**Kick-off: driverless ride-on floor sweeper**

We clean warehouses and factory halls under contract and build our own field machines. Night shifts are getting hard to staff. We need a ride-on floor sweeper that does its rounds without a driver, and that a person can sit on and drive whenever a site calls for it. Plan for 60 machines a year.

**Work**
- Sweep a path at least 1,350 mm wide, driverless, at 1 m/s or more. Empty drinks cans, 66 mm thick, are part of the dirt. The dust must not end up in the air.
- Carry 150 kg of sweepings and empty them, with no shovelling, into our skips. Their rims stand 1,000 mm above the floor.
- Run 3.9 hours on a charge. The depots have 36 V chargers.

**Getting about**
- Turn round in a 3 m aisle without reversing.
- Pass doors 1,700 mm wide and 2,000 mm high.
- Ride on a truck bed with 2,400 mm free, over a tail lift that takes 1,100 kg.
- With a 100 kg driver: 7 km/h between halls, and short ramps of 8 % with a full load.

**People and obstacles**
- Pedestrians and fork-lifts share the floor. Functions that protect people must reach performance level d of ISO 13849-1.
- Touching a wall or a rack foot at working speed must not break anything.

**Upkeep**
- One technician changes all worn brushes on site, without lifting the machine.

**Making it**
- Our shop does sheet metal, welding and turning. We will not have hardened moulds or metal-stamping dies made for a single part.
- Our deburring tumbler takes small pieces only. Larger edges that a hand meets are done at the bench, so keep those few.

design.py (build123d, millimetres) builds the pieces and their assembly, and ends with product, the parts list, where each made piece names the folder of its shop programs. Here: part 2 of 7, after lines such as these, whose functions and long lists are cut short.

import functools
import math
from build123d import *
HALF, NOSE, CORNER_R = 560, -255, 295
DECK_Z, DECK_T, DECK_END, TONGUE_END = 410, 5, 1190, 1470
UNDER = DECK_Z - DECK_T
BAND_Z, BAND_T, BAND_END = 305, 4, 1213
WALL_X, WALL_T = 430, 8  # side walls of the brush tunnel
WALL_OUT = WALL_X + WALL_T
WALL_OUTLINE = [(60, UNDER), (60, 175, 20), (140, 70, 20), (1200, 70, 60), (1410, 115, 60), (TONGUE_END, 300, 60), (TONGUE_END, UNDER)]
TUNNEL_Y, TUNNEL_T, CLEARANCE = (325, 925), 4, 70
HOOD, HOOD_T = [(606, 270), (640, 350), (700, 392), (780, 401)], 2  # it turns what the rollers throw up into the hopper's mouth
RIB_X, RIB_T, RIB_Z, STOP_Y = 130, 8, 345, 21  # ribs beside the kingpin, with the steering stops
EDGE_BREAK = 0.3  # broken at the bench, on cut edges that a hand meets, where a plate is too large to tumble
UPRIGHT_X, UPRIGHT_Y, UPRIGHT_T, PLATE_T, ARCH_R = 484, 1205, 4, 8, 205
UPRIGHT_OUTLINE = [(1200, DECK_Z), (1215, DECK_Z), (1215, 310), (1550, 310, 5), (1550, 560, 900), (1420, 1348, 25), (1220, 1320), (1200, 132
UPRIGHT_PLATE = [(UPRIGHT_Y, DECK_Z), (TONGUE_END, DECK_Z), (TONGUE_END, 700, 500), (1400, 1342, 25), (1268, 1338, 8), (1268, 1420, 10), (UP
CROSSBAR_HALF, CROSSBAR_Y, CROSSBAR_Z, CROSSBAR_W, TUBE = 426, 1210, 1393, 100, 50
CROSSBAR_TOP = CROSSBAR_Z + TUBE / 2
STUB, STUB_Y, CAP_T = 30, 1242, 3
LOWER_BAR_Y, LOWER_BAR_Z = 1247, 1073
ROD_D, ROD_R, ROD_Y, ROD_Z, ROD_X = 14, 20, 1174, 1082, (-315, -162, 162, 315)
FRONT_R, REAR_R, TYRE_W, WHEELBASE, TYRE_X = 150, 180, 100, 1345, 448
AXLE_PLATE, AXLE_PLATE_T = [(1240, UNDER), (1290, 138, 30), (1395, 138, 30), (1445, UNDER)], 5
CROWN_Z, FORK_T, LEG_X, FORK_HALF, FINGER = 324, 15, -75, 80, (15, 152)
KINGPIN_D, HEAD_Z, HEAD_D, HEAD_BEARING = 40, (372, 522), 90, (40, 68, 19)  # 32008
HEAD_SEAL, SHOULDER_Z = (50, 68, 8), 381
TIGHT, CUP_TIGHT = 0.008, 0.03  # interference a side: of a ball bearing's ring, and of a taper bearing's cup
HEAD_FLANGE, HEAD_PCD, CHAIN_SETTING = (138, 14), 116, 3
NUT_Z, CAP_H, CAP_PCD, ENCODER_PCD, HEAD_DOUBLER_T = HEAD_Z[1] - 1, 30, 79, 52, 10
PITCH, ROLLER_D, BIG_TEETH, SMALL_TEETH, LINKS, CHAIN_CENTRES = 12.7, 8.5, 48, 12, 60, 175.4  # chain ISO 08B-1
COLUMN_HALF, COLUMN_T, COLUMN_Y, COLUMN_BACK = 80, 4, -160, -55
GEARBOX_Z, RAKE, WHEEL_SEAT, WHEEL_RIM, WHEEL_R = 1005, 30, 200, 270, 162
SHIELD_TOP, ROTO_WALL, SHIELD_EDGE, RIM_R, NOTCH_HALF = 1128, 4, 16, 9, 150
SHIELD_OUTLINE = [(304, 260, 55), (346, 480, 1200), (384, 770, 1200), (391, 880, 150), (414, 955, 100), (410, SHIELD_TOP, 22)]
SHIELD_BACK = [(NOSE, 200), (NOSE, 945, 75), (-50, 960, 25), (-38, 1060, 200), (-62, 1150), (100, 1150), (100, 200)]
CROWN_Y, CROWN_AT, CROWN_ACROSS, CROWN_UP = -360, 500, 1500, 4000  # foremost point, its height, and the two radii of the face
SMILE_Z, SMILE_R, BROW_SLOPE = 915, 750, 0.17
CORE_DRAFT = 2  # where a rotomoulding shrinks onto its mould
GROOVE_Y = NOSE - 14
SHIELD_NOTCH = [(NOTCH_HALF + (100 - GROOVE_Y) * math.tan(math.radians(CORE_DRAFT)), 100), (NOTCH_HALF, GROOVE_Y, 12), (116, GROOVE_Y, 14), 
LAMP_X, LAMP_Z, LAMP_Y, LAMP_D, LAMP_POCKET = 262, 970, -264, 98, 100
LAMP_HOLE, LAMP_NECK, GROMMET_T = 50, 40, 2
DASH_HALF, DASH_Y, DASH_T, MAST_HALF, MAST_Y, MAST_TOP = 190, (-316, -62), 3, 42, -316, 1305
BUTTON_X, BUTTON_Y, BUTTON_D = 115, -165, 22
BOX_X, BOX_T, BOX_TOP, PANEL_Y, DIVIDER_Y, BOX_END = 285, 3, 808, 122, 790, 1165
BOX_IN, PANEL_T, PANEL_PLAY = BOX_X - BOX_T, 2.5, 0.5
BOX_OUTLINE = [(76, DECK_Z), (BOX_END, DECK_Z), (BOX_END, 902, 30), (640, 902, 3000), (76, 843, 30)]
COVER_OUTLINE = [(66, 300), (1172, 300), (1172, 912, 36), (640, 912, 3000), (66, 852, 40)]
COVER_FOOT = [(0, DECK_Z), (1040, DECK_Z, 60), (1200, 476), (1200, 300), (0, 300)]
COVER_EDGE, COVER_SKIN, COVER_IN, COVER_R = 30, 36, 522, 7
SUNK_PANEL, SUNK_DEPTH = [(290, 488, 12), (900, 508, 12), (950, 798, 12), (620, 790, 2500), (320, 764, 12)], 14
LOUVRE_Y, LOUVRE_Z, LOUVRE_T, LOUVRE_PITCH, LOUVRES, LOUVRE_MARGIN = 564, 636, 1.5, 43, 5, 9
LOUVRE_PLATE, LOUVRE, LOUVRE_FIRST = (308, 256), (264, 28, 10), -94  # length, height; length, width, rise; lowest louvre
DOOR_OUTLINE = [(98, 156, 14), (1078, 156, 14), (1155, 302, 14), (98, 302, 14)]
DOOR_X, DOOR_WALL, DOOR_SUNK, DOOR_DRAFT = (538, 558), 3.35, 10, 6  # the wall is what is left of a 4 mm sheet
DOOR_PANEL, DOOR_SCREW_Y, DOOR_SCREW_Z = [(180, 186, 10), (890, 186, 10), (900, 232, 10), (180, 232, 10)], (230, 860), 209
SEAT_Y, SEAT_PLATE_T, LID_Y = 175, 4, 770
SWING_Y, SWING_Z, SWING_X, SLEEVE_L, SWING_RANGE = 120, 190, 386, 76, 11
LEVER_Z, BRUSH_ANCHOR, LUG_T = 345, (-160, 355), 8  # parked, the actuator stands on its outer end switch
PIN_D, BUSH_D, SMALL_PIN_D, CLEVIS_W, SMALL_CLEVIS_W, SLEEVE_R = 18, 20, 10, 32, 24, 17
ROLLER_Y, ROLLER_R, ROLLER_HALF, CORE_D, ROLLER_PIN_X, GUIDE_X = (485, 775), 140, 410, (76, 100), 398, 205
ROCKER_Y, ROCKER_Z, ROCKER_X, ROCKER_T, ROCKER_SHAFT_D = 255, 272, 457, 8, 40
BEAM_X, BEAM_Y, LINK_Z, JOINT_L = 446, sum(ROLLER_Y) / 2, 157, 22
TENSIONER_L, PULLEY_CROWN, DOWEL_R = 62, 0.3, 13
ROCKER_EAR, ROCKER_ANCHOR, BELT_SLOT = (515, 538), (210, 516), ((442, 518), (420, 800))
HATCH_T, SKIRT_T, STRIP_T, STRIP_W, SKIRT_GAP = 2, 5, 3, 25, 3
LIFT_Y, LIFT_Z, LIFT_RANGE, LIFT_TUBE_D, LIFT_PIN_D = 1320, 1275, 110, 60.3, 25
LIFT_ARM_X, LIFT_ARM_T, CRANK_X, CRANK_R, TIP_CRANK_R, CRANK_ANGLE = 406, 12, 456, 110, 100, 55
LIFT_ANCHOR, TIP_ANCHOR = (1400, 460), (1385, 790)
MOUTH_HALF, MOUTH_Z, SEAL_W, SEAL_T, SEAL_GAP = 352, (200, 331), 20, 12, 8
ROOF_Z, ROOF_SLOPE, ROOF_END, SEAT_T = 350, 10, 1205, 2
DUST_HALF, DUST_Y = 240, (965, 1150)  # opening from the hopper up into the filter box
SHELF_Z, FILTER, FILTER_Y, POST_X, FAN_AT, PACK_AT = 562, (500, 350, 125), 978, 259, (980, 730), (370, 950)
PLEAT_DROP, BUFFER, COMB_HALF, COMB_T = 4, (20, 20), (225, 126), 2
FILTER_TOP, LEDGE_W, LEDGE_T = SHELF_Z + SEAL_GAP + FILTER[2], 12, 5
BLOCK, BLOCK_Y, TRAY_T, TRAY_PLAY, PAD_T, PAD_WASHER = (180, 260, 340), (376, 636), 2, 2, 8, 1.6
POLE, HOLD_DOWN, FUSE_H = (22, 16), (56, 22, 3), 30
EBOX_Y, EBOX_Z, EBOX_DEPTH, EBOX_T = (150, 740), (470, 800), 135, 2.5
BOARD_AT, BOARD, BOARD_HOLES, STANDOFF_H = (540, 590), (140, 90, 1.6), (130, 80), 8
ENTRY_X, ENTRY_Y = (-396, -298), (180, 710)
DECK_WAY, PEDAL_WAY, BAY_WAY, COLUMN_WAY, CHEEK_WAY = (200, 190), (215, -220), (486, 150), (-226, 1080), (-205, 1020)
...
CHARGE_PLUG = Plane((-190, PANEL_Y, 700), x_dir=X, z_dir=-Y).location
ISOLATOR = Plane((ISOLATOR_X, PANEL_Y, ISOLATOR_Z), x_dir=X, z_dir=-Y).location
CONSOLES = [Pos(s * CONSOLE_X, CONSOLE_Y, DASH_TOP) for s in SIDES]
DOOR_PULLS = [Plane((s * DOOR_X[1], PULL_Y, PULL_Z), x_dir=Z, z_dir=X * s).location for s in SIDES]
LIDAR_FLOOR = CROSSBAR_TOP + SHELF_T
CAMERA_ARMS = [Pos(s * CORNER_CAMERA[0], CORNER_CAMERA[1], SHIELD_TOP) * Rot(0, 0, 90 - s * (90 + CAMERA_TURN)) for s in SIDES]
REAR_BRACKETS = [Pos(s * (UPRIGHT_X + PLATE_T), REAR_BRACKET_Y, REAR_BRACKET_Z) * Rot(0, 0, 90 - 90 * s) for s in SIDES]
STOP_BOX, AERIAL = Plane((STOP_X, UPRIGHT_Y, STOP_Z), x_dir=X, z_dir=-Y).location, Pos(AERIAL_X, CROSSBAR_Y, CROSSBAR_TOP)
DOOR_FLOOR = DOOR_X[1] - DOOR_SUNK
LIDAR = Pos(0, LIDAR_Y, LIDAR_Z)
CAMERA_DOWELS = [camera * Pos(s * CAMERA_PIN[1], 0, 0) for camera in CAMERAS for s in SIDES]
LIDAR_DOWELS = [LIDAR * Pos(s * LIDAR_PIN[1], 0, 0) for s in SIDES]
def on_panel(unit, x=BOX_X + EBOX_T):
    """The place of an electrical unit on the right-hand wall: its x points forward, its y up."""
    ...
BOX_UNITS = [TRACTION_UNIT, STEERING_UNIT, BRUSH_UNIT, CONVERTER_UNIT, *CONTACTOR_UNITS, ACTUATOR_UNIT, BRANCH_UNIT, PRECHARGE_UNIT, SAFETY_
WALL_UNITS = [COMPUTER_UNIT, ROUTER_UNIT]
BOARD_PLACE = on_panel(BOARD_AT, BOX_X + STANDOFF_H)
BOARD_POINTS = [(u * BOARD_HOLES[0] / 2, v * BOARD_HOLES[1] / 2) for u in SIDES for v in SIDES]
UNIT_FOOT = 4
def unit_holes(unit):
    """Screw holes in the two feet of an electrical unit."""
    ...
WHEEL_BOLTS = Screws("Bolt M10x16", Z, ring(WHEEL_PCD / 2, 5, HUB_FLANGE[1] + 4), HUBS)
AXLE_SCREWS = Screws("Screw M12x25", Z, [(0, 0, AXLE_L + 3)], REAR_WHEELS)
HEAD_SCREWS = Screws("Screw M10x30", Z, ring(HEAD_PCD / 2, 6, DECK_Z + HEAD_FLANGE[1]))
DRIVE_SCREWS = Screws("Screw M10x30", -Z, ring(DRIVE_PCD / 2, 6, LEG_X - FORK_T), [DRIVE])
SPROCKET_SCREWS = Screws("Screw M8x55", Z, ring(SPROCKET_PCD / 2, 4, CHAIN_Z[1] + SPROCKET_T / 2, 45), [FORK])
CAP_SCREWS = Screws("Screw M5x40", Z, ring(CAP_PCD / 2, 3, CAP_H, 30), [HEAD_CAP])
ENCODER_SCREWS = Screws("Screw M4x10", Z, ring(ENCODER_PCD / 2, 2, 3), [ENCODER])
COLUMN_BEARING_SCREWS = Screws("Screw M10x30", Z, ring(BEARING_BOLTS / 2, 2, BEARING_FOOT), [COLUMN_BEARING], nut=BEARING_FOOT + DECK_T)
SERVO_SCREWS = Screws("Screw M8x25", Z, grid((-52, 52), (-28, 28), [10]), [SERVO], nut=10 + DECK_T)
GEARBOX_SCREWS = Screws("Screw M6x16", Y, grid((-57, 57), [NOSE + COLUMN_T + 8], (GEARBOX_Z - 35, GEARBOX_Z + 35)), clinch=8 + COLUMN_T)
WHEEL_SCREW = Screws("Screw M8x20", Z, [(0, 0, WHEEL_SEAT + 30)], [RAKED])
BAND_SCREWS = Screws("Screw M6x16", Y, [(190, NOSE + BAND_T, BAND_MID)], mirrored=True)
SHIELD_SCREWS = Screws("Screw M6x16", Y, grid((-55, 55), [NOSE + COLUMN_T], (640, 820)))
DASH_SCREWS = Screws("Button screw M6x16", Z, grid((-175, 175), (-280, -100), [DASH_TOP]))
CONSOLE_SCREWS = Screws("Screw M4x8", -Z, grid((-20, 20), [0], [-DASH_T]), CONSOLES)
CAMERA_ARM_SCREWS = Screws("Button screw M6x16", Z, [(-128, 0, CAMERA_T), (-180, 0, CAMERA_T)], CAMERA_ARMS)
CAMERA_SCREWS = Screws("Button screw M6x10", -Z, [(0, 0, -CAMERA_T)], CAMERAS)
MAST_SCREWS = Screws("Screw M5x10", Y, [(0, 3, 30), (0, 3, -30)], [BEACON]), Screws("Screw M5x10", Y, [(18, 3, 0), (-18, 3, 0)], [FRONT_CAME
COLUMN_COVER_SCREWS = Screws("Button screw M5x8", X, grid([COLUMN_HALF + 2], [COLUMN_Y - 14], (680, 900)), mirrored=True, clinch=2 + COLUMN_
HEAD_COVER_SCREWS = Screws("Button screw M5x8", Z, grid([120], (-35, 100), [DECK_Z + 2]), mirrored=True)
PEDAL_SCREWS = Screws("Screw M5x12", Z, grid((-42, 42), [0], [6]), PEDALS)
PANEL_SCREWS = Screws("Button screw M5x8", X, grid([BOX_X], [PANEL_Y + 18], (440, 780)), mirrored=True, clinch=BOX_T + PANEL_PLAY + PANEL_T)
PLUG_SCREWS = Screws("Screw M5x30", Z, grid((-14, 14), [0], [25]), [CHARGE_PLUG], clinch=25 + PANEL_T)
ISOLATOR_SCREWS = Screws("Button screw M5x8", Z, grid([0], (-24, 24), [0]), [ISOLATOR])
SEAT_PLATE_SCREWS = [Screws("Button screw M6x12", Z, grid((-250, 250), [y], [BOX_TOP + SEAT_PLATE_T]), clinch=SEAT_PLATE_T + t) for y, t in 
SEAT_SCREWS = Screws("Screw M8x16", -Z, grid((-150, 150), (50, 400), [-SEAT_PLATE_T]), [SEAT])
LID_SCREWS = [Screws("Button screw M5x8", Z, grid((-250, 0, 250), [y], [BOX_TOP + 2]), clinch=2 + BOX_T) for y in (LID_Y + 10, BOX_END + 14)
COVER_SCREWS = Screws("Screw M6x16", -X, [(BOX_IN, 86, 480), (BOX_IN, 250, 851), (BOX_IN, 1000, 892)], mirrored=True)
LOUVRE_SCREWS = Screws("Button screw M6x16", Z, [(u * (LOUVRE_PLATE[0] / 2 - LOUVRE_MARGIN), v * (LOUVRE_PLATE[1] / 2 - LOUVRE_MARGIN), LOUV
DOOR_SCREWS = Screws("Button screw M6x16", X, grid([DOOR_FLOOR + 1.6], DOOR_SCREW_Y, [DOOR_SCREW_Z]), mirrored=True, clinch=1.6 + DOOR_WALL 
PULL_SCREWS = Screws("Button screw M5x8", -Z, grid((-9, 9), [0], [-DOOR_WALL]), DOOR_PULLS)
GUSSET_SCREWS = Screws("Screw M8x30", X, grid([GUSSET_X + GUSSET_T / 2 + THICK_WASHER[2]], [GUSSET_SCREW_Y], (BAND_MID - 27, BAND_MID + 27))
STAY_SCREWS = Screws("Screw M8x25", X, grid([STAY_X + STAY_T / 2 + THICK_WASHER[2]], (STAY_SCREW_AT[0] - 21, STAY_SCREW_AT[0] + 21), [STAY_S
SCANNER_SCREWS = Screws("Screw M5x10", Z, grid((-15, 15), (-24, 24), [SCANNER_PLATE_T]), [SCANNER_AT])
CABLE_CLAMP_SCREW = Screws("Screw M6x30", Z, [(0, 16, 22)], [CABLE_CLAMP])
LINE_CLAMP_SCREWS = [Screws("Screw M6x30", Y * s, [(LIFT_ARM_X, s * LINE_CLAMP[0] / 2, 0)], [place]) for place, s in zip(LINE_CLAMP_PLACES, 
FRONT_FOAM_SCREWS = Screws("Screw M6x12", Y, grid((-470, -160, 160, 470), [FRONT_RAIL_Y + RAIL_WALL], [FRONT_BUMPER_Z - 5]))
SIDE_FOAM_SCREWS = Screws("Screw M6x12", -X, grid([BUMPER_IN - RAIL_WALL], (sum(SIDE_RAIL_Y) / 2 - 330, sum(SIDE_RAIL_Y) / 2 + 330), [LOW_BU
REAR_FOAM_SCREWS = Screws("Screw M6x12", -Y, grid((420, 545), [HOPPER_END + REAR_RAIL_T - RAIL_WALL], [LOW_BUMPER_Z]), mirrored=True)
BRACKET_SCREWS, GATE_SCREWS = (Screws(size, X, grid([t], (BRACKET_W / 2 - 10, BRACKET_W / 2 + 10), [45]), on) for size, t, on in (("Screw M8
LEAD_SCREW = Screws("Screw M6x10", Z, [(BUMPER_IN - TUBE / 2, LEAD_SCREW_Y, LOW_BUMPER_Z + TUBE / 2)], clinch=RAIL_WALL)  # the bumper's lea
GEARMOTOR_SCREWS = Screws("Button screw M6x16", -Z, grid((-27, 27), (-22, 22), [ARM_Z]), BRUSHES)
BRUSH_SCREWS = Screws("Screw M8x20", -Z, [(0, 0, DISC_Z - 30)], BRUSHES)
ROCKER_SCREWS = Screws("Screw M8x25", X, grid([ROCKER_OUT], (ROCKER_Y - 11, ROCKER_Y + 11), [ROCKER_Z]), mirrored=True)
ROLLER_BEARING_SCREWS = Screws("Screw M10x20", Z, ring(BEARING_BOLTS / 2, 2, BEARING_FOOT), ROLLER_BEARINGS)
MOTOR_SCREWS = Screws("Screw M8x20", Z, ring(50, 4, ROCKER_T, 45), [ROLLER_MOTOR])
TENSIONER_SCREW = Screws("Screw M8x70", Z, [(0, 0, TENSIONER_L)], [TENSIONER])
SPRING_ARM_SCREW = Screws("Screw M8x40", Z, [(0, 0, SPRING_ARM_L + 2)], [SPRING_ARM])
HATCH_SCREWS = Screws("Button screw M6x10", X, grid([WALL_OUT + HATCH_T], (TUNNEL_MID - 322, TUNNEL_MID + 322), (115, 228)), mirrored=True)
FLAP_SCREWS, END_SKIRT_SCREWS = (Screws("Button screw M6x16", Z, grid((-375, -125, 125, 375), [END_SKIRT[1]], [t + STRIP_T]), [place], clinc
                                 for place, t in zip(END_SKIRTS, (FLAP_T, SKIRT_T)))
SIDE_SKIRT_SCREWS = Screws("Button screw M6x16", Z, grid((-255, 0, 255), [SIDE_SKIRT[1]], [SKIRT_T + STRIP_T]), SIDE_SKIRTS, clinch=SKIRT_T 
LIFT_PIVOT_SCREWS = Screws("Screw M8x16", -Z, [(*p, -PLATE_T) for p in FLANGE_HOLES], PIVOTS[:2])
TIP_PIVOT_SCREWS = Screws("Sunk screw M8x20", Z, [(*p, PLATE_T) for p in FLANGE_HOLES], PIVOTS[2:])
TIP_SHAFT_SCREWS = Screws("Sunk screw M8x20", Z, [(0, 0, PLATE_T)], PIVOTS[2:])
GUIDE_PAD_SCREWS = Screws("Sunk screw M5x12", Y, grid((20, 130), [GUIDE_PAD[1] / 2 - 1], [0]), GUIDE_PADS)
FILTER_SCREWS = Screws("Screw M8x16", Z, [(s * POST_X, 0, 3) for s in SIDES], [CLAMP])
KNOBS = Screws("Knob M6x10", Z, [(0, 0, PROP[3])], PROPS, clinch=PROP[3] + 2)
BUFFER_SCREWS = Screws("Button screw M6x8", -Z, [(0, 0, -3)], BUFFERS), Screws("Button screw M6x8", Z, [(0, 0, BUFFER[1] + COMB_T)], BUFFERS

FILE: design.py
SHAKER_SCREWS = Screws("Screw M5x12", Z, grid((-30, 30), (-45, 45), [6]), [SHAKER], clinch=6 + COMB_T)
FAN_SCREWS = Screws("Screw M6x10", -Z, ring(62, 4, -BOX_T, 45), [FAN])
PACK_SCREWS = Screws("Screw M5x12", Z, grid((-45, 45), (-170, 170), [6]), [PACK])
HOLD_DOWN_SCREWS = Screws("Button screw M6x12", -X, [(BOX_IN - PAD_T - PAD_WASHER - HOLD_DOWN[2], PAD_AT[0] + s * 10, PAD_AT[1]) for s in SIDES], mirrored=True)
EBOX_SCREWS = Screws("Screw M5x8", -X, grid([-BOX_X - EBOX_T], (EBOX_Y[0] + 40, EBOX_Y[1] - 20), (EBOX_Z[0] + 20, EBOX_Z[0] + 160)), clinch=EBOX_T + BOX_T)
UNIT_SCREWS = [Screws("Screw M4x10", Z, [(*p, UNIT_FOOT) for p in unit_holes(u)], [on_panel(u)], clinch=UNIT_FOOT + EBOX_T) for u in BOX_UNITS]
WALL_UNIT_SCREWS = [Screws("Screw M4x10", Z, [(*p, UNIT_FOOT) for p in unit_holes(u)], [on_panel(u, BOX_X)], clinch=UNIT_FOOT + BOX_T) for u in WALL_UNITS]
BOARD_SCREWS = Screws("Screw M3x8", Z, [(*p, BOARD[2]) for p in BOARD_POINTS], [BOARD_PLACE])
EBOX_LID_SCREWS = [Screws("Button screw M5x8", Y * s, grid([-BOX_X - EBOX_DEPTH + 16], [y + 2 * s], (EBOX_Z[0] + 60, EBOX_Z[1] - 60)), clinch=2 + EBOX_T) for y, s in zip(EBOX_Y, (-1, 1))]
LIDAR_BOX_SCREWS = Screws("Button screw M5x8", Z, grid((-93, 93), (LIDAR_Y - 45, LIDAR_Y + 45), [LIDAR_FLOOR + 2]), clinch=2 + SHELF_T)
JUNCTION_SCREWS = Screws("Screw M5x10", -Z, grid((-45, 45), [LIDAR_Y], [CROSSBAR_TOP]))
REAR_BRACKET_SCREWS = Screws("Button screw M6x10", X, [(CAMERA_T, 0, 30), (CAMERA_T, 0, 62)], REAR_BRACKETS)
STOP_SCREWS = Screws("Screw M4x8", Z, [(0, 44, 4), (0, -44, 4)], [STOP_BOX])
AERIAL_SCREWS = Screws("Screw M3x8", Z, [(38, 0, 4), (-38, 0, 4)], [AERIAL])
INSERTS = [place * Pos(0, 0, -grip) for pattern, grip in ((BAND_SCREWS, BAND_T), (SHIELD_SCREWS, COLUMN_T), (DASH_SCREWS, DASH_T), (CAMERA_ARM_SCREWS, CAMERA_T)) for place in pattern.places]
COVER_INSERTS = [[place * Pos(0, 0, -grip) for pattern, grip in ((COVER_SCREWS, BOX_T), (LOUVRE_SCREWS, LOUVRE_T)) for place in pattern.places if place.position.X * s > 0] for s in SIDES]


# ---------------------------------------------------------------- covers
# A rotomoulded body takes an inset: 0 gives its outside, the wall thickness the hollow in it.

def face_point(x, rise):
    """A point of the shield's crowned face, rise above the smile; over the smile the brow stands more upright."""
    z = SMILE_Z + x * x / (2 * SMILE_R) + rise
    brow = (rise + math.hypot(rise, 4)) / 2
    return Vector(x, CROWN_Y + x * x / (2 * CROWN_ACROSS) + ((z - CROWN_AT) ** 2 + brow ** 2) / (2 * CROWN_UP) - BROW_SLOPE * brow, z)


def shield_face(inset):
    def point(x, rise):
        p = face_point(x, rise)
        return p + (face_point(x, rise + 0.1) - p).cross(face_point(x + 0.1, rise) - p).normalized() * inset
    rises = (-820, -700, -580, -460, -350, -260, -180, -120, -75, -45, -26, -14, -6, 0, 6, 14, 26, 45, 75, 120, 180, 250)
    return Face.make_surface_from_array_of_points([[point(x, r) for x in range(-450, 451, 75)] for r in rises], tol=0.02, min_deg=3, max_deg=3)


def sharp_edges(solid):
    """Edges at which two faces meet at an angle."""
    faces = {}
    for face in solid.faces():
        for edge in face.edges():
            faces.setdefault(edge, []).append(face)
    return [e for e, pair in faces.items() if len(pair) == 2 and pair[0].normal_at(e @ 0.5).get_angle(pair[1].normal_at(e @ 0.5)) > 10]


@functools.cache
def shield_body(inset=0):
    with BuildPart() as p:
        slab(front(0), both(SHIELD_OUTLINE), 420, inset=inset)
        extrude(shield_face(inset), 200, dir=-Y, mode=CUT)
        fillet(edges_between(p.part, lambda f: f.geom_type == GeomType.BSPLINE), SHIELD_EDGE - inset)
        # the cheeks run back on both sides of the column
        slab(side(-500), SHIELD_BACK, 1000, CUT, -inset)
        slab(plan(200), both(SHIELD_NOTCH), 1000, CUT, -inset)
        fillet(sharp_edges(p.part), RIM_R - inset)
        for lamp in LAMPS:
            r, lean = LAMP_POCKET / 2, math.radians(11)
            spun([(0, -inset), (r + inset * math.tan(math.pi / 4 - lean / 2), -inset, 3 + inset), (r + 80 * math.tan(lean) + inset / math.cos(lean), 80), (0, 80)], lamp, CUT)
        fillet(sharp_edges(p.part), 6 - inset)
    return p.part


def insert_seats(places):
    """Countersunk holes for rivet nuts."""
    r, head = INSERT_D / 2, INSERT_HEAD / 2
    seat = Solid.revolve(outline(Plane.XZ, [(0, -ROTO_WALL - 3), (r, -ROTO_WALL - 3), (r, r - head), (head + 0.5, 0.5), (0, 0.5)]), 360, Axis.Z)
    add([place * seat for place in places], mode=CUT)


# Holes through the wall: where, which way in, and how large
SHIELD_HOLES = [(place.position - Y * (COLUMN_T + 8), -Y, 14) for place in GEARBOX_SCREWS.places]
SHIELD_HOLES += [(Vector(s * x, y, z), Vector(s * u, v, 0), d) for s in SIDES for (x, y, z), (u, v), d in (((LAMP_X, LAMP_Y, LAMP_Z), (0, 1), LAMP_HOLE), ((NOTCH_HALF + (CHEEK_WAY[0] - GROOVE_Y) * math.tan(math.radians(CORE_DRAFT)) - 0.5, *CHEEK_WAY), (1, 0), 24), ((412, *CAMERA_WAY), (-1, 0), 8))]


def make_shield():
    with BuildPart() as p:
        add(shield_body())
        add(shield_body(ROTO_WALL), mode=CUT)
        add([Solid.make_cylinder(d / 2, ROTO_WALL + 3, Plane(point, z_dir=way)) for point, way, d in SHIELD_HOLES], mode=CUT)
        insert_seats(INSERTS)
    return p.part


def sunk(plane, corners, depth, inset):
    """Sinks a panel with sides at 45 degrees; corners are those of its floor."""
    extrude(outline(plane.offset(-depth - inset), corners, -inset * math.tan(math.radians(22.5))), depth + 5, dir=plane.z_dir, taper=-45, mode=CUT)


@functools.cache
def cover_body(inset=0):
    with BuildPart() as p:
        slab(side(BOX_X + inset), COVER_OUTLINE, HALF - BOX_X - 2 * inset, inset=inset)
        fillet([e for e in p.faces().sort_by(Axis.X)[-1].edges() if e.center().Z > DECK_Z], COVER_EDGE - inset)
        with BuildPart(mode=CUT) as bay:  # open toward the seat box and the deck
            mouth = [(y + (COVER_SKIN if y < 100 else -COVER_SKIN if y > 1000 else 0), z - COVER_SKIN, r[0] if r and r[0] > 100 else 30) for y, z, *r in COVER_OUTLINE]
            extrude(outline(side(BOX_X - 1), mouth, -inset), COVER_IN - BOX_X + 1 + inset, dir=X, taper=CORE_DRAFT)
            fillet(bay.faces().sort_by(Axis.X)[-1].edges(), 16 + inset)
        slab(side(0), COVER_FOOT, 600, CUT, -inset)
        slab(side(500), rectangle((LOUVRE_Y - 122, LOUVRE_Y + 122), (LOUVRE_Z - 100, LOUVRE_Z + 92), 16), 100, CUT, -inset)
        sunk(side(HALF), SUNK_PANEL, SUNK_DEPTH, inset)
        edges = sharp_edges(p.part)
        floor = [e for e in edges if abs(e.center().X - (HALF - SUNK_DEPTH - inset)) < 0.01 and not (abs(e.center().Y - LOUVRE_Y) < 130 and abs(e.center().Z - LOUVRE_Z) < 108)]
        fillet([e for e in edges if e not in floor], COVER_R - inset)
        fillet(sharp_edges(p.part), 6 + inset)
    return p.part


@functools.cache
def make_left_cover():
    with BuildPart() as p:
        add(cover_body())
        add(cover_body(ROTO_WALL), mode=CUT)
        insert_seats(COVER_INSERTS[0])
    return p.part


def make_right_cover():
    return mirror(make_left_cover(), Plane.YZ)


def make_louvre_plate():
    length, width, rise = LOUVRE

    def hood(y, z):
        """The room under one louvre, open along its lower edge."""
        foot = [(-length / 2, y - width / 2, z), (length / 2, y - width / 2, z), (length / 2, y + width / 2, z), (-length / 2, y + width / 2, z)]
        ridge = [(rise - length / 2, y - width / 2, z + rise), (length / 2 - rise, y - width / 2, z + rise)]
        corners = [foot, [foot[0], foot[1], ridge[1], ridge[0]], [foot[1], foot[2], ridge[1]], [foot[2], foot[3], ridge[0], ridge[1]], [foot[3], foot[0], ridge[0]]]
        return Solid(Shell([Face(Wire.make_polygon(c)) for c in corners])).fix()

    with BuildPart() as p:
        block((-LOUVRE_PLATE[0] / 2, LOUVRE_PLATE[0] / 2), (-LOUVRE_PLATE[1] / 2, LOUVRE_PLATE[1] / 2), (0, LOUVRE_T))
        break_edges(p.part, LOUVRE_T, EDGE_BREAK)
        rows = [LOUVRE_FIRST + k * LOUVRE_PITCH for k in range(LOUVRES)]
        add([hood(y, LOUVRE_T) for y in rows])
        add([hood(y, 0) for y in rows], mode=CUT)
        chamfer(p.edges().filter_by(Axis.X).group_by(Axis.Z)[-1], EDGE_BREAK)  # the lips
        LOUVRE_SCREWS.clear(LOUVRE_PLATES[0])
    return p.part


@functools.cache
def door_body(inset=0, past=0):
    """The formed door, solid; past lengthens it at its open side."""
    with BuildPart() as p:
        lean = math.tan(math.radians(DOOR_DRAFT))
        extrude(outline(side(DOOR_X[0] - past), DOOR_OUTLINE, inset - past * lean), DOOR_X[1] - DOOR_X[0] - inset + past, dir=X, taper=DOOR_DRAFT)
        fillet(p.faces().sort_by(Axis.X)[-1].edges(), 8 - inset)
        sunk(side(DOOR_X[1]), DOOR_PANEL, DOOR_SUNK, inset)
        fillet([e for e in sharp_edges(p.part) if abs(e.center().X - DOOR_X[1] + inset) < 0.01], 8 - inset)
        fillet([e for e in sharp_edges(p.part) if abs(e.center().X - DOOR_FLOOR + inset) < 0.01], 3 + inset)
    return p.part


def make_left_door():
    with BuildPart() as p:
        add(door_body())
        add(door_body(DOOR_WALL, 2), mode=CUT)
        DOOR_SCREWS.clear()
        PULL_SCREWS.clear()
    return p.part


def make_right_door():
    return mirror(make_left_door(), Plane.YZ)


def make_door_pull():
    with BuildPart() as p:
        slab(front(6), [(-16, 0), (18, 0), (18, 9, 3), (-8, 9, 3), (-8, 22, 3), (-16, 22, 3)], 12)
        PULL_SCREWS.drill(5, DOOR_PULLS[0], 10.5)
    return p.part


# ---------------------------------------------------------------- frame

PITCHES = {3: 0.5, 4: 0.7, 5: 0.8, 6: 1, 8: 1.25, 10: 1.5, 12: 1.75}
CAP_THREAD, AXLE_THREAD, ROCKER_THREAD = (5, 12), (12, 26), (8, 20)  # diameter and depth
CAP_HOLES = [Pos(point) for point in ring(CAP_PCD / 2, 3, HEAD_Z[1] - HEAD_Z[0], 30)]
ROCKER_HOLES = [Pos(0, -ROCKER_Y, -ROCKER_Z) * place * Pos(0, 0, -ROCKER_T) for place in ROCKER_SCREWS.places]
DOWEL_HOLES, DOWEL, DOWEL_DEPTH = [along_x(0, v * DOWEL_R, s * ROCKER_X, s) for s in SIDES for v in SIDES], (6, 24), 20


def blind_thread(place, d, depth):
    """A tapped hole under a place, with its core hole and the drill's point."""
    core, end = round(d - PITCHES[d] + 0.01, 1) / 2, depth + 3 * PITCHES[d]
    spun([(0, 0), (d / 2, 0), (d / 2, -depth), (core, -depth), (core, -end), (0, -end - 0.6 * core)], place, CUT)


def make_deck(edge=EDGE_BREAK):
    half = HALF - BAND_T
    with BuildPart() as p:
        slab(plan(UNDER), both([(half, NOSE + BAND_T, CORNER_R - BAND_T), (half, TONGUE_END, 6), (WALL_X, TONGUE_END), (WALL_X, DECK_END, 10)]), DECK_T)
        break_edges(p.part, DECK_T, edge)
        hole((0, 0, UNDER), Z, HEAD_D + 0.4, DECK_T)
        hole([(0, s * CHAIN_CENTRES, UNDER) for s in SIDES], Z, 42, DECK_T)
        block((-DUST_HALF, DUST_HALF), DUST_Y, (UNDER, DECK_Z), 15, mode=CUT)
        block(*BELT_SLOT, (UNDER, DECK_Z), 10, mode=CUT)
        hole([(s * DECK_WAY[0], DECK_WAY[1], UNDER) for s in SIDES], Z, LARGE_WAY_D, DECK_T)  # cable ways
        hole([(s * x, y, UNDER) for s in SIDES for x, y in (PEDAL_WAY, BAY_WAY)], Z, WAY_D, DECK_T)
        for pattern in (COLUMN_BEARING_SCREWS, SERVO_SCREWS):  # the chains are tensioned in these slots
            pattern.slot(Y, CHAIN_SETTING)
        for pattern in (HEAD_COVER_SCREWS, PEDAL_SCREWS, PACK_SCREWS):
            pattern.tap()
        HEAD_SCREWS.clear()
    return p.part


def make_band(edge=EDGE_BREAK):
    with BuildPart() as p:
        folded(plan(BAND_Z), [(0, NOSE), (HALF, NOSE, CORNER_R - BAND_T), (HALF, BAND_END)], BAND_T, BAND_T, DECK_Z - BAND_Z)
        break_edges(p.part, BAND_T, edge)
        hole(EYES[0].position + Plane(EYES[0]).z_dir, -Plane(EYES[0]).z_dir, 13, 10)
        BAND_SCREWS.clear()
        GUSSET_SCREWS.tap()
    return p.part

def make_side_wall(edge=EDGE_BREAK):
    face = side(-WALL_T / 2)
    with BuildPart() as p:
        slab(face, WALL_OUTLINE, WALL_T)
        # the rollers come out through this arch
        slab(face, [(ROLLER_Y[0] - ROLLER_R - 8, 0), (ROLLER_Y[1] + ROLLER_R + 8, 0), (ROLLER_Y[1] + ROLLER_R + 8, 290, 145), (ROLLER_Y[0] - ROLLER_R - 8, 290, 145)], WALL_T, CUT)
        break_edges(p.part, WALL_T, edge)
        for y, z, d in ((SWING_Y, SWING_Z, 25.4), (ROCKER_Y, ROCKER_Z, 48.2), (ROCKER_Y, LINK_Z, 25.4), (WHEELBASE, REAR_R, 40.4), (190, 345, 40)):
            hole((-WALL_T / 2, y, z), X, d, WALL_T)
        hole((-WALL_T / 2, *SEAT_SWITCH_AT), X, HOPPER_SWITCH[0] + 0.5, WALL_T)
        for pattern in (HATCH_SCREWS, BRACKET_SCREWS, GUIDE_PAD_SCREWS):
            pattern.tap(WALLS[0])
    return p.part


def make_tunnel_front():
    with BuildPart() as p:
        slab(front(TUNNEL_Y[0]), rectangle((-WALL_X, WALL_X), (END_SKIRT[1] - STRIP_W / 2, UNDER)), TUNNEL_T)  # high enough for a can or a bottle
        FLAP_SCREWS.tap()
    return p.part


def make_tunnel_rear():
    face = front(TUNNEL_Y[1] + TUNNEL_T)
    with BuildPart() as p:
        slab(face, rectangle((-WALL_X, WALL_X), (CLEARANCE, UNDER)), TUNNEL_T)
        slab(face, rectangle((-MOUTH_HALF, MOUTH_HALF), MOUTH_Z, 12), TUNNEL_T, CUT)
        END_SKIRT_SCREWS.tap()
    return p.part


def make_hood():  # it clears the raised rollers by 10
    with BuildPart() as p:
        folded(side(-WALL_X), [*HOOD, (TUNNEL_Y[1] - 1, MOUTH_Z[1] + 2)], HOOD_T, HOOD_T, 2 * WALL_X)
    return p.part


SEAT_PLANE = ROOF.offset(SEAL_GAP + SEAT_T)  # the upper face of the dust seat
SEAT_EDGES = [(y, SEAT_PLANE.origin.Z + (y - SEAT_PLANE.origin.Y) * math.tan(math.radians(ROOF_SLOPE))) for y in (TUNNEL_Y[1] + TUNNEL_T, DECK_END)]


def make_dust_seat():  # the hopper's dust seal closes on it from below
    half, ends = DUST_HALF + SEAL_W + 8, [SEAT_PLANE.to_local_coords(Vector(0, *edge)).Y for edge in SEAT_EDGES]
    with BuildPart() as p:
        slab(ROOF.offset(SEAL_GAP), rectangle((-half, half), ends), SEAT_T)
        slab(ROOF.offset(SEAL_GAP), rectangle((-DUST_HALF, DUST_HALF), ROOF_WINDOW, 15), SEAT_T, CUT)
    return p.part


def make_seat_cheek():  # it closes the duct between dust seat and deck
    fore, rear = (Vector(*edge) for edge in SEAT_EDGES)
    tail = fore + (rear - fore) * 0.93
    with BuildPart() as p:
        slab(side(-SEAT_T / 2), [(fore.X, fore.Y), (tail.X, tail.Y), (tail.X, UNDER), (fore.X, UNDER)], SEAT_T)
    return p.part


def make_deck_rib():  # its tooth stops the fork just past full lock
    with BuildPart() as p:
        slab(side(-RIB_T / 2), [(NOSE + BAND_T, UNDER), (NOSE + BAND_T, RIB_Z), (STOP_Y, RIB_Z, 5), (STOP_Y, CROWN_Z - FORK_T - 4, 3), (STOP_Y + 30, CROWN_Z - FORK_T - 4, 5),
                                (STOP_Y + 70, RIB_Z, 20), (TUNNEL_Y[0] - TUNNEL_T, RIB_Z), (TUNNEL_Y[0] - TUNNEL_T, UNDER)], RIB_T)
        STAY_SCREWS.tap(Pos(RIB_X, 0, 0))
        CABLE_CLAMP_SCREW.tap(Pos(RIB_X, 0, 0))
    return p.part


def make_tongue_rib():  # over the rear wheel; it passes the upright's load to the side wall
    reach = HALF - BAND_T - WALL_OUT
    with BuildPart() as p:
        slab(front(RIB_T / 2), [(0, UNDER), (0, RIB_Z), (reach, UNDER - 25, 8), (reach, UNDER)], RIB_T)
    return p.part


def make_axle_plate():  # it doubles the side wall from the stub axle up to the deck
    with BuildPart() as p:
        slab(side(-AXLE_PLATE_T / 2), AXLE_PLATE, AXLE_PLATE_T)
        hole((-AXLE_PLATE_T / 2, WHEELBASE, REAR_R), X, 48.4, AXLE_PLATE_T)
    return p.part


def make_head_doubler():  # under the deck; it passes the front wheel's load from the head tube to the ribs
    half = RIB_X - RIB_T / 2
    with BuildPart() as p:
        slab(plan(UNDER - HEAD_DOUBLER_T), rectangle((-half, half), (-half, half), 10), HEAD_DOUBLER_T)
        hole((0, 0, UNDER), -Z, HEAD_D + 0.4, HEAD_DOUBLER_T)
        for place in HEAD_COVER_SCREWS.places:
            hole((math.copysign(half, place.position.X), place.position.Y, UNDER), -Z, 24, HEAD_DOUBLER_T)
        HEAD_SCREWS.tap()
    return p.part


def make_head_tube():  # screwed on, so that no weld draws its bearing seats
    r, seat, depth, length = HEAD_D / 2, HEAD_BEARING[1] / 2 - CUP_TIGHT, HEAD_BEARING[2] + 1, HEAD_Z[1] - HEAD_Z[0]
    lower, foot, rim = SHOULDER_Z + HEAD_BEARING[2] - HEAD_Z[0], DECK_Z - HEAD_Z[0], HEAD_FLANGE[0] / 2
    top = foot + HEAD_FLANGE[1]
    with BuildPart() as p:
        spun([(seat + 0.5, 0), (r - 1, 0), (r, 1), (r, foot), (rim - 1, foot), (rim, foot + 1), (rim, top - 1), (rim - 1, top), (r, top), (r, length - 1), (r - 1, length),
              (seat + 0.5, length), (seat, length - 0.5), (seat, length - depth), (30, length - depth), (30, lower), (seat, lower), (seat, 0.5)])
        hole(ring(HEAD_PCD / 2, 6, foot), Z, 11, HEAD_FLANGE[1])
        for place in CAP_HOLES:
            blind_thread(place, *CAP_THREAD)
    return p.part


def upright():
    folded(plan(300), [(UPRIGHT_X + PLATE_T, UPRIGHT_Y), (HALF, UPRIGHT_Y), (HALF, 1560)], UPRIGHT_T, UPRIGHT_T, 1060)
    slab(side(0), UPRIGHT_OUTLINE, 600, KEEP)
    hole((0, WHEELBASE, REAR_R), X, 2 * ARCH_R, 600)


def make_left_upright(edge=EDGE_BREAK):
    with BuildPart() as p:
        upright()
        break_edges(p.part, UPRIGHT_T, edge)
        STOP_SCREWS.tap()
    return p.part


def make_right_upright(edge=EDGE_BREAK):
    with BuildPart() as p:
        upright()
        break_edges(p.part, UPRIGHT_T, edge)
        mirror(about=Plane.YZ, mode=Mode.REPLACE)
    return p.part


def make_upright_plate(edge=EDGE_BREAK):
    with BuildPart() as p:
        slab(side(-PLATE_T / 2), UPRIGHT_PLATE, PLATE_T)
        break_edges(p.part, PLATE_T, edge)
        hole((-PLATE_T / 2, LIFT_Y, LIFT_Z), X, LIFT_PIN_D, PLATE_T)
        LIFT_PIVOT_SCREWS.clear(UPRIGHT_PLATES[0])
        REAR_BRACKET_SCREWS.tap(UPRIGHT_PLATES[0])
    return p.part


def make_crossbar():
    with BuildPart() as p:
        tube(CROSSBAR_W, TUBE, 3, 2 * CROSSBAR_HALF)
        for x in (-AERIAL_X, AERIAL_X):  # vents
            hole((x, 25, -TUBE / 2), Z, 7, 3)
        AERIAL_SCREWS.tap(Pos(0, CROSSBAR_Y, CROSSBAR_Z))
    return p.part


def make_crossbar_cap():
    with BuildPart() as p:
        block((-CAP_T / 2, CAP_T / 2), (-CROSSBAR_W / 2, CROSSBAR_W / 2), (-TUBE / 2, TUBE / 2), 6, "x")
        hole((-CAP_T / 2, STUB_Y - CROSSBAR_Y, 0), X, 9, CAP_T)
    return p.part


def make_crossbar_stub():
    with BuildPart() as p:
        tube(STUB, STUB, 3, UPRIGHT_X - CROSSBAR_HALF - CAP_T)
    return p.part


def make_lower_bar():
    with BuildPart() as p:
        tube(TUBE, TUBE, 3, 2 * UPRIGHT_X)
        hole((0, 0, -TUBE / 2), Z, 7, 3)  # vent
        LINE_CLAMP_SCREWS[0].tap(Pos(0, LOWER_BAR_Y, LOWER_BAR_Z))
    return p.part


ROD_DROP, ROD_REACH = CROSSBAR_Z - TUBE / 2 - ROD_Z, LOWER_BAR_Y - TUBE / 2 - ROD_Y


def make_guard_rod():
    with BuildPart() as p:
        with BuildLine():
            FilletPolyline((0, 0, 0), (0, 0, -ROD_DROP), (0, ROD_REACH, -ROD_DROP), radius=ROD_R)
        with BuildSketch():
            Circle(ROD_D / 2)
        sweep()
    return p.part


def make_lidar_shelf():
    with BuildPart() as p:
        block((-106, 106), (CROSSBAR_Y, LIDAR_Y + LIDAR_BOX[1] / 2 + 3), (CROSSBAR_TOP, LIDAR_FLOOR), 8)
        LIDAR_BOX_SCREWS.tap()
        JUNCTION_SCREWS.clear()
    return p.part


def lug(height, half, foot, thickness, d):
    """A plate that stands on z = 0, with a pin hole at that height."""
    slab(side(-thickness / 2), both([(foot, 0), (half + 1, height + half, half)]), thickness)
    hole((-thickness / 2, 0, height), X, d, thickness)


def make_cylinder_lug():
    with BuildPart() as p:
        lug(LIFT_ANCHOR[1] - DECK_Z, 21, 45, LIFT_ARM_T, BUSH_D)
    return p.part


def make_brush_lug():
    with BuildPart() as p:
        lug(UNDER - BRUSH_ANCHOR[1], 12, 24, LUG_T, SMALL_PIN_D)
    return p.part


def make_rocker_lug():
    with BuildPart() as p:
        lug(ROCKER_ANCHOR[1] - DECK_Z, 12, 36, LUG_T, SMALL_PIN_D)
    return p.part


def make_belt_shield():  # it keeps a hand in the side cover's rear gap from the belt
    (x0, x1), (_, y) = BELT_SLOT
    with BuildPart() as p:
        folded(side(x0), [(y + 28, DECK_Z + 2), (y + 8, DECK_Z + 2), (y + 8, DECK_Z + 250), (y - 90, DECK_Z + 250)], 2, 2, x1 - x0)
    return p.part


def make_column():
    with BuildPart() as p:
        folded(plan(DECK_Z), [(-COLUMN_HALF, COLUMN_Y), (-COLUMN_HALF, NOSE), (COLUMN_HALF, NOSE), (COLUMN_HALF, COLUMN_Y)], COLUMN_T, COLUMN_T, SHIELD_TOP - DECK_Z)
        hole((-COLUMN_HALF, *COLUMN_WAY), X, WAY_D, 2 * COLUMN_HALF)  # cable way
        SHIELD_SCREWS.clear()
        GEARBOX_SCREWS.tap()
        COLUMN_COVER_SCREWS.tap()
    return p.part


def make_column_cover():
    half = COLUMN_HALF + 2
    with BuildPart() as p:
        folded(plan(DECK_Z + 1), [(half, COLUMN_Y - 26), (half, COLUMN_BACK), (-half, COLUMN_BACK), (-half, COLUMN_Y - 26)], 2, 2, SHIELD_TOP - DECK_Z - 3)
        block((-COVER_WAY_HALF, COVER_WAY_HALF), (COLUMN_BACK - 5, COLUMN_BACK + 5), (DECK_Z - 20, DECK_Z + 190), 10, "y", CUT)  # cable way, and room for the head tube's flange
        COLUMN_COVER_SCREWS.clear()
    return p.part


def make_head_cover():
    with BuildPart() as p:
        path = both([(142, DECK_Z + 2), (108, DECK_Z + 2), (74, DECK_Z + 200)])
        folded(front(PANEL_Y - 1), [*path[:3], (0, DECK_Z + 224), *path[3:]], 2, 2, PANEL_Y - COLUMN_BACK - 2)
        HEAD_COVER_SCREWS.clear()
    return p.part


def make_dash(edge=EDGE_BREAK):
    with BuildPart() as p:
        block((-DASH_HALF, DASH_HALF), DASH_Y, (SHIELD_TOP, DASH_TOP), 12)
        break_edges(p.part, DASH_T, edge)
        neck = -CHAIN_CENTRES + (SHIELD_TOP - GEARBOX_Z) * math.tan(math.radians(RAKE))
        block((-24, 24), (neck - 28, neck + 30), (SHIELD_TOP, DASH_TOP), 23, mode=CUT)
        hole([(s * BUTTON_X, BUTTON_Y, SHIELD_TOP) for s in SIDES], Z, BUTTON_D + 0.4, DASH_T)
        hole((0, COLUMN_WAY[0], SHIELD_TOP), Z, WAY_D, DASH_T)
        hole([place.position for place in CONSOLES], -Z, 18, DASH_T)
        DASH_SCREWS.clear()
        CONSOLE_SCREWS.clear()
    return p.part


def make_mast():
    with BuildPart() as p:
        folded(plan(DASH_TOP), [(-MAST_HALF, MAST_Y + 60), (-MAST_HALF, MAST_Y), (MAST_HALF, MAST_Y), (MAST_HALF, MAST_Y + 60)], 3, 3, MAST_TOP - DASH_TOP)
        slab(side(-50), [(MAST_Y + 22, MAST_TOP), (MAST_Y + 60, DASH_TOP + 40), (MAST_Y + 70, MAST_TOP)], 100, CUT)
        hole([BEACON.position, FRONT_CAMERA.position], Y, 11, 3)
        for pattern in MAST_SCREWS:
            pattern.clear()
    return p.part


def make_camera_arm():
    (length, width, height), t = CAMERA_ARM, CAMERA_T
    with BuildPart() as p:
        folded(side(-length), [(-width / 2, height), (-width / 2, 0), (width / 2, 0), (width / 2, height)], t, t, length - 10)
        folded(front(12), [(0, -CAMERA_DROP - 15), (0, t), (-20, t)], t, t, 24)
        for k, arm in enumerate(CAMERA_ARMS):  # for either hand
            lower, upper = sorted(((arm.inverse() * dowel).position for dowel in CAMERA_DOWELS[2 * k:2 * k + 2]), key=lambda point: point.Z)
            dowel_seats(upper, lower, -X, CAMERA_PIN[0], t)
        CAMERA_ARM_SCREWS.clear(CAMERA_ARMS[0])
        CAMERA_SCREWS.clear(CAMERA_ARMS[0])
    return p.part


def make_camera_bracket():
    reach = REAR_BRACKET_Y - REAR_CAMERA_Y
    with BuildPart() as p:
        folded(front(reach + 14), [(0, 76), (0, 0), (100, 0)], CAMERA_T, CAMERA_T, 2 * reach + 28)
        for s in SIDES:
            slab(side(-1), [(s * 18, 77), (s * (reach + 15), 77), (s * (reach + 15), 14)], CAMERA_T + 2, CUT)
            hole((REAR_CAMERA_X - UPRIGHT_X - PLATE_T, s * reach, 0), Z, 6.6, CAMERA_T)
            dowel_seats(*[(REAR_CAMERA_X - UPRIGHT_X - PLATE_T + u * CAMERA_PIN[1], s * reach, 0) for u in SIDES], Z, CAMERA_PIN[0], CAMERA_T)
        REAR_BRACKET_SCREWS.clear(REAR_BRACKETS[0])
    return p.part


def make_lidar_box():
    half = LIDAR_BOX[0] / 2
    with BuildPart() as p:
        folded(front(LIDAR_Y + LIDAR_BOX[1] / 2), both([(104, LIDAR_FLOOR + 2), (half, LIDAR_FLOOR + 2), (half, LIDAR_Z)]), 2, 2, LIDAR_BOX[1])
        LIDAR_BOX_SCREWS.clear()
        hole(LIDAR.position, -Z, 7, 2)
        dowel_seats(*[dowel.position for dowel in LIDAR_DOWELS], -Z, LIDAR_PIN[0], 2)
    return p.part


# ---------------------------------------------------------------- seat box, filter box and electrical box

def box_wall(p, x, edge):
    slab(side(x), BOX_OUTLINE, BOX_T)
    break_edges(p.part, BOX_T, edge)
    slab(side(x), WALL_WAY, BOX_T, CUT, -TRIM_T)  # cable way
    PANEL_SCREWS.clear()
    COVER_SCREWS.slot(Y, 2.5)  # the cover grows and shrinks with the weather


def make_left_box_wall(edge=EDGE_BREAK):
    with BuildPart() as p:
        box_wall(p, BOX_IN, edge)
        hole((BOX_IN, *FAN_AT), X, 90, BOX_T)
        hole((BOX_IN, *SHAKER_WAY), X, SMALL_WAY_D, BOX_T)
        FAN_SCREWS.clear()
    return p.part


def make_right_box_wall(edge=EDGE_BREAK):
    with BuildPart() as p:
        box_wall(p, -BOX_X, edge)
        for pattern in UNIT_SCREWS:  # room for the electrical box's clinch nuts
            pattern.drill(10, HERE)
        for pattern in (EBOX_SCREWS, *WALL_UNIT_SCREWS):
            pattern.tap()
    return p.part


def make_front_panel():
    half = BOX_IN - PANEL_PLAY  # the free front ends of the seat box's walls spring in to it
    with BuildPart() as p:
        folded(plan(DECK_Z + 1), [(-half, PANEL_Y + 32), (-half, PANEL_Y), (half, PANEL_Y), (half, PANEL_Y + 32)], PANEL_T, PANEL_T, BOX_TOP - DECK_Z - 9)
        folded(side(10 - BOX_IN), [(PANEL_Y + 34, BOX_TOP), (PANEL_Y, BOX_TOP), (PANEL_Y, BOX_TOP - 20)], PANEL_T, PANEL_T, 2 * BOX_IN - 20)
        block((-PANEL_WAY_HALF, PANEL_WAY_HALF), (PANEL_Y - 1, PANEL_Y + 5), (DECK_Z + 40, DECK_Z + 190), 10, "y", CUT)  # cable way
        hole(CHARGE_PLUG.position - Z * 24, Y, 24, 3)
        hole(ISOLATOR.position, Y, 25, 3)
        ISOLATOR_SCREWS.clear()
        for pattern in (PANEL_SCREWS, SEAT_PLATE_SCREWS[0], PLUG_SCREWS):
            pattern.tap()
    return p.part


def make_divider():
    with BuildPart() as p:
        folded(side(-BOX_IN), [(DIVIDER_Y + 12, DECK_Z), (DIVIDER_Y + 12, BOX_TOP), (LID_Y - 26, BOX_TOP)], BOX_T, BOX_T, 2 * BOX_IN)
        SEAT_PLATE_SCREWS[1].tap()
        LID_SCREWS[0].tap()
    return p.part


def make_rear_wall():
    with BuildPart() as p:
        folded(side(-BOX_IN), [(BOX_END + 26, BOX_TOP), (BOX_END - 6, BOX_TOP), (BOX_END - 6, DECK_Z)], BOX_T, BOX_T, 2 * BOX_IN)
        LID_SCREWS[1].tap()
    return p.part


def make_filter_shelf():
    with BuildPart() as p:
        block((-BOX_IN, BOX_IN), (DIVIDER_Y + 12, BOX_END - 6), (SHELF_Z - BOX_T, SHELF_Z))
        block((20 - FILTER[0] / 2, FILTER[0] / 2 - 20), (FILTER_Y - FILTER[1] / 2 + 20, FILTER_Y + FILTER[1] / 2 - 20), (0, SHELF_Z), 10, mode=CUT)
    return p.part


def make_dust_chute():  # at 46 degrees, with no ledge under the filter
    top = SHELF_Z - BOX_T - 2
    with BuildPart() as p:
        folded(side(-BOX_IN), [(DIVIDER_Y + 12, top), (FILTER_Y - FILTER[1] / 2 + 19, top), (DUST_Y[0] - 2, DECK_Z)], 2, 2, 2 * BOX_IN)
    return p.part


POST_D, POST_H, POST_THREAD = 16, FILTER_TOP - SHELF_Z, (8, 18)


def make_filter_post():
    with BuildPart() as p:
        boss((0, 0, 0), Z, POST_D, POST_H)
        blind_thread(Pos(0, 0, POST_H), *POST_THREAD)
    return p.part


def make_filter_clamp():
    with BuildPart() as p:
        folded(side(-POST_X - 10), [(-110, 18), (-110, 0), (110, 0), (110, 18)], 3, 3, 2 * POST_X + 20)
        hole(grid((-200, -115, 115, 200), (-40, 40), [0]), Z, 60, 3)
        FILTER_SCREWS.clear(CLAMP)
        BUFFER_SCREWS[0].clear(CLAMP)
    return p.part


def make_shaker_comb():  # it floats on four rubber buffers, and its two edges beat the pleats
    (half, reach), tips = COMB_HALF, FILTER_TOP - PLEAT_DROP - SHAKER.position.Z
    with BuildPart() as p:
        folded(side(-half), [(reach, tips), (reach, 0), (-reach, 0), (-reach, tips)], COMB_T, COMB_T, 2 * half)
        hole(grid((-190, -110, 110, 190), (-36, 36), [0]), -Z, 56, COMB_T)
        BUFFER_SCREWS[1].clear(SHAKER)
        SHAKER_SCREWS.tap(SHAKER)
    return p.part


def make_buffer():
    d, height = BUFFER
    with BuildPart() as p:
        boss((0, 0, 0), Z, d, height)
        hole((0, 0, 0), Z, 6, 7)
        hole((0, 0, height), -Z, 6, 7)
    return p.part


def make_filter_lid(edge=EDGE_BREAK):
    with BuildPart() as p:
        block((1 - BOX_IN, BOX_IN - 1), (LID_Y + 1, BOX_END + 26), (BOX_TOP, BOX_TOP + 2), 4)
        break_edges(p.part, 2, edge)
        KNOBS.tap()
        for pattern in LID_SCREWS:
            pattern.clear()
    return p.part


LEDGE_Y = (DIVIDER_Y + 12, BOX_END - 6)


def make_lid_ledge():
    with BuildPart() as p:
        block((-LEDGE_W / 2, LEDGE_W / 2), LEDGE_Y, (-LEDGE_T, 0))
    return p.part


def make_lid_seal():
    with BuildPart() as p:
        block((-LEDGE_W / 2, LEDGE_W / 2), LEDGE_Y, (0, SEAL_T))
    return p.part


def make_seat_plate(edge=EDGE_BREAK):
    top = BOX_TOP + SEAT_PLATE_T
    with BuildPart() as p:
        block((1 - BOX_IN, BOX_IN - 1), (PANEL_Y, LID_Y - 1), (BOX_TOP, top), 4)
        break_edges(p.part, SEAT_PLATE_T, edge)
        hole((0, SEAT_WAY, BOX_TOP), Z, SMALL_WAY_D, SEAT_PLATE_T)
        for x in range(-90, 91, 30):  # vents for the battery's gas, under the seat
            block((x - 4, x + 4), (SEAT_Y + 320, SEAT_Y + 420), (BOX_TOP, top), 3.5, mode=CUT)
        for pattern in (*SEAT_PLATE_SCREWS, SEAT_SCREWS):
            pattern.clear()
    return p.part


def make_battery_tray():
    margin = TRAY_T + TRAY_PLAY
    half, y0, y1, rim = 1.5 * BLOCK[0] + margin, BLOCK_Y[0] - BLOCK[1] / 2 - margin, BLOCK_Y[1] + BLOCK[1] / 2 + margin, DECK_Z + 24
    with BuildPart() as p:
        folded(side(6 - half), [(y0, rim), (y0, DECK_Z), (y1, DECK_Z), (y1, rim)], TRAY_T, TRAY_T, 2 * half - 12)
        folded(front(y1 - 6), [(-half, rim), (-half, DECK_Z), (half, DECK_Z), (half, rim)], TRAY_T, TRAY_T, y1 - y0 - 12)
    return p.part


def make_tray_liner():  # the foam takes up the blocks' tolerance; drawn unsqueezed
    half, z = 1.5 * BLOCK[0] + TRAY_PLAY, DECK_Z + 8
    corners = rectangle((-half, half), (BLOCK_Y[0] - BLOCK[1] / 2 - TRAY_PLAY, BLOCK_Y[1] + BLOCK[1] / 2 + TRAY_PLAY), 6)
    with BuildPart() as p:
        slab(plan(z), corners, 15)
        slab(plan(z), corners, 15, CUT, 3)
    return p.part


def make_hold_down():  # a channel, 140 MPa in a 2.5 g stop; it is pushed down on the blocks, and its screws are tightened in the slots
    (width, height, t), half, y = HOLD_DOWN, BOX_IN - PAD_T - PAD_WASHER, PAD_AT[0]
    with BuildPart() as p:
        folded(side(9 - half), [(y - width / 2, BLOCK_TOP + height), (y - width / 2, BLOCK_TOP), (y + width / 2, BLOCK_TOP), (y + width / 2, BLOCK_TOP + height)], t, t, 2 * half - 18)
        folded(front(y + 20), [(-half, PAD_AT[1] + 14), (-half, BLOCK_TOP), (half, BLOCK_TOP), (half, PAD_AT[1] + 14)], t, t, 40)
        HOLD_DOWN_SCREWS.slot(Z, 4)
    return p.part


def make_hold_down_pad():
    with BuildPart() as p:
        block((-PAD_T / 2, PAD_T / 2), (-22, 22), (-20, 20), 4, "x")
        HOLD_DOWN_SCREWS.tap(Pos(BOX_IN - PAD_T / 2, *PAD_AT))
    return p.part

def make_electrical_box():  # back, top and bottom; its two ends are seam-welded in; it sheds 100 W through its own walls and that of the seat box
    (y0, y1), (z0, z1), rim, t = EBOX_Y, EBOX_Z, -BOX_X - EBOX_DEPTH, EBOX_T
    with BuildPart() as p:
        folded(front(y1), [(rim, z0), (-BOX_X, z0), (-BOX_X, z1), (rim, z1)], t, t, y1 - y0)
        block(ENTRY_X, ENTRY_Y, (z0 - 1, z0 + t), 12, mode=CUT)
        for u, v in BOARD_POINTS:
            hole((BOARD_PLACE * Pos(u, v, -STANDOFF_H)).position, -X, 4.2, t)
        EBOX_SCREWS.clear()
        for pattern in UNIT_SCREWS:
            pattern.tap()
    return p.part


BOX_ENDS = [Pos(0, y, 0) for y in (EBOX_Y[0] + EBOX_T, EBOX_Y[1])]


def make_box_end():
    (z0, z1), rim, t = EBOX_Z, -BOX_X - EBOX_DEPTH, EBOX_T
    with BuildPart() as p:
        slab(front(), [(rim, z0 + t), (-BOX_X - t, z0 + t, t), (-BOX_X - t, z1 - t, t), (rim, z1 - t)], t)
        EBOX_LID_SCREWS[0].tap(BOX_ENDS[0])
    return p.part


def make_electrical_lid():
    y0, y1, x = EBOX_Y[0] - 2, EBOX_Y[1] + 2, -BOX_X - EBOX_DEPTH - 4
    with BuildPart() as p:
        folded(plan(EBOX_Z[0]), [(x + 32, y1), (x, y1), (x, y0), (x + 32, y0)], 2, 2, EBOX_Z[1] - EBOX_Z[0])
        for pattern in EBOX_LID_SCREWS:
            pattern.clear()
    return p.part


def make_box_seal():  # drawn unsqueezed
    corners = rectangle(EBOX_Y, EBOX_Z, 2)
    with BuildPart() as p:
        slab(side(-BOX_X - EBOX_DEPTH - 2), corners, 3)
        slab(side(-BOX_X - EBOX_DEPTH - 2), rectangle(EBOX_Y, EBOX_Z, 12), 3, CUT, 10)
    return p.part


def make_cable_entry():  # its two rows of foam fingers, which close round the cables, are not drawn
    corners, z = rectangle(ENTRY_X, ENTRY_Y, 12), EBOX_Z[0]
    with BuildPart() as p:
        slab(plan(z), corners, EBOX_T + 2, inset=-0.3)
        slab(plan(z - 2), corners, 2, inset=-5)
        slab(plan(z - 2), corners, EBOX_T + 4, CUT, 1)
    return p.part
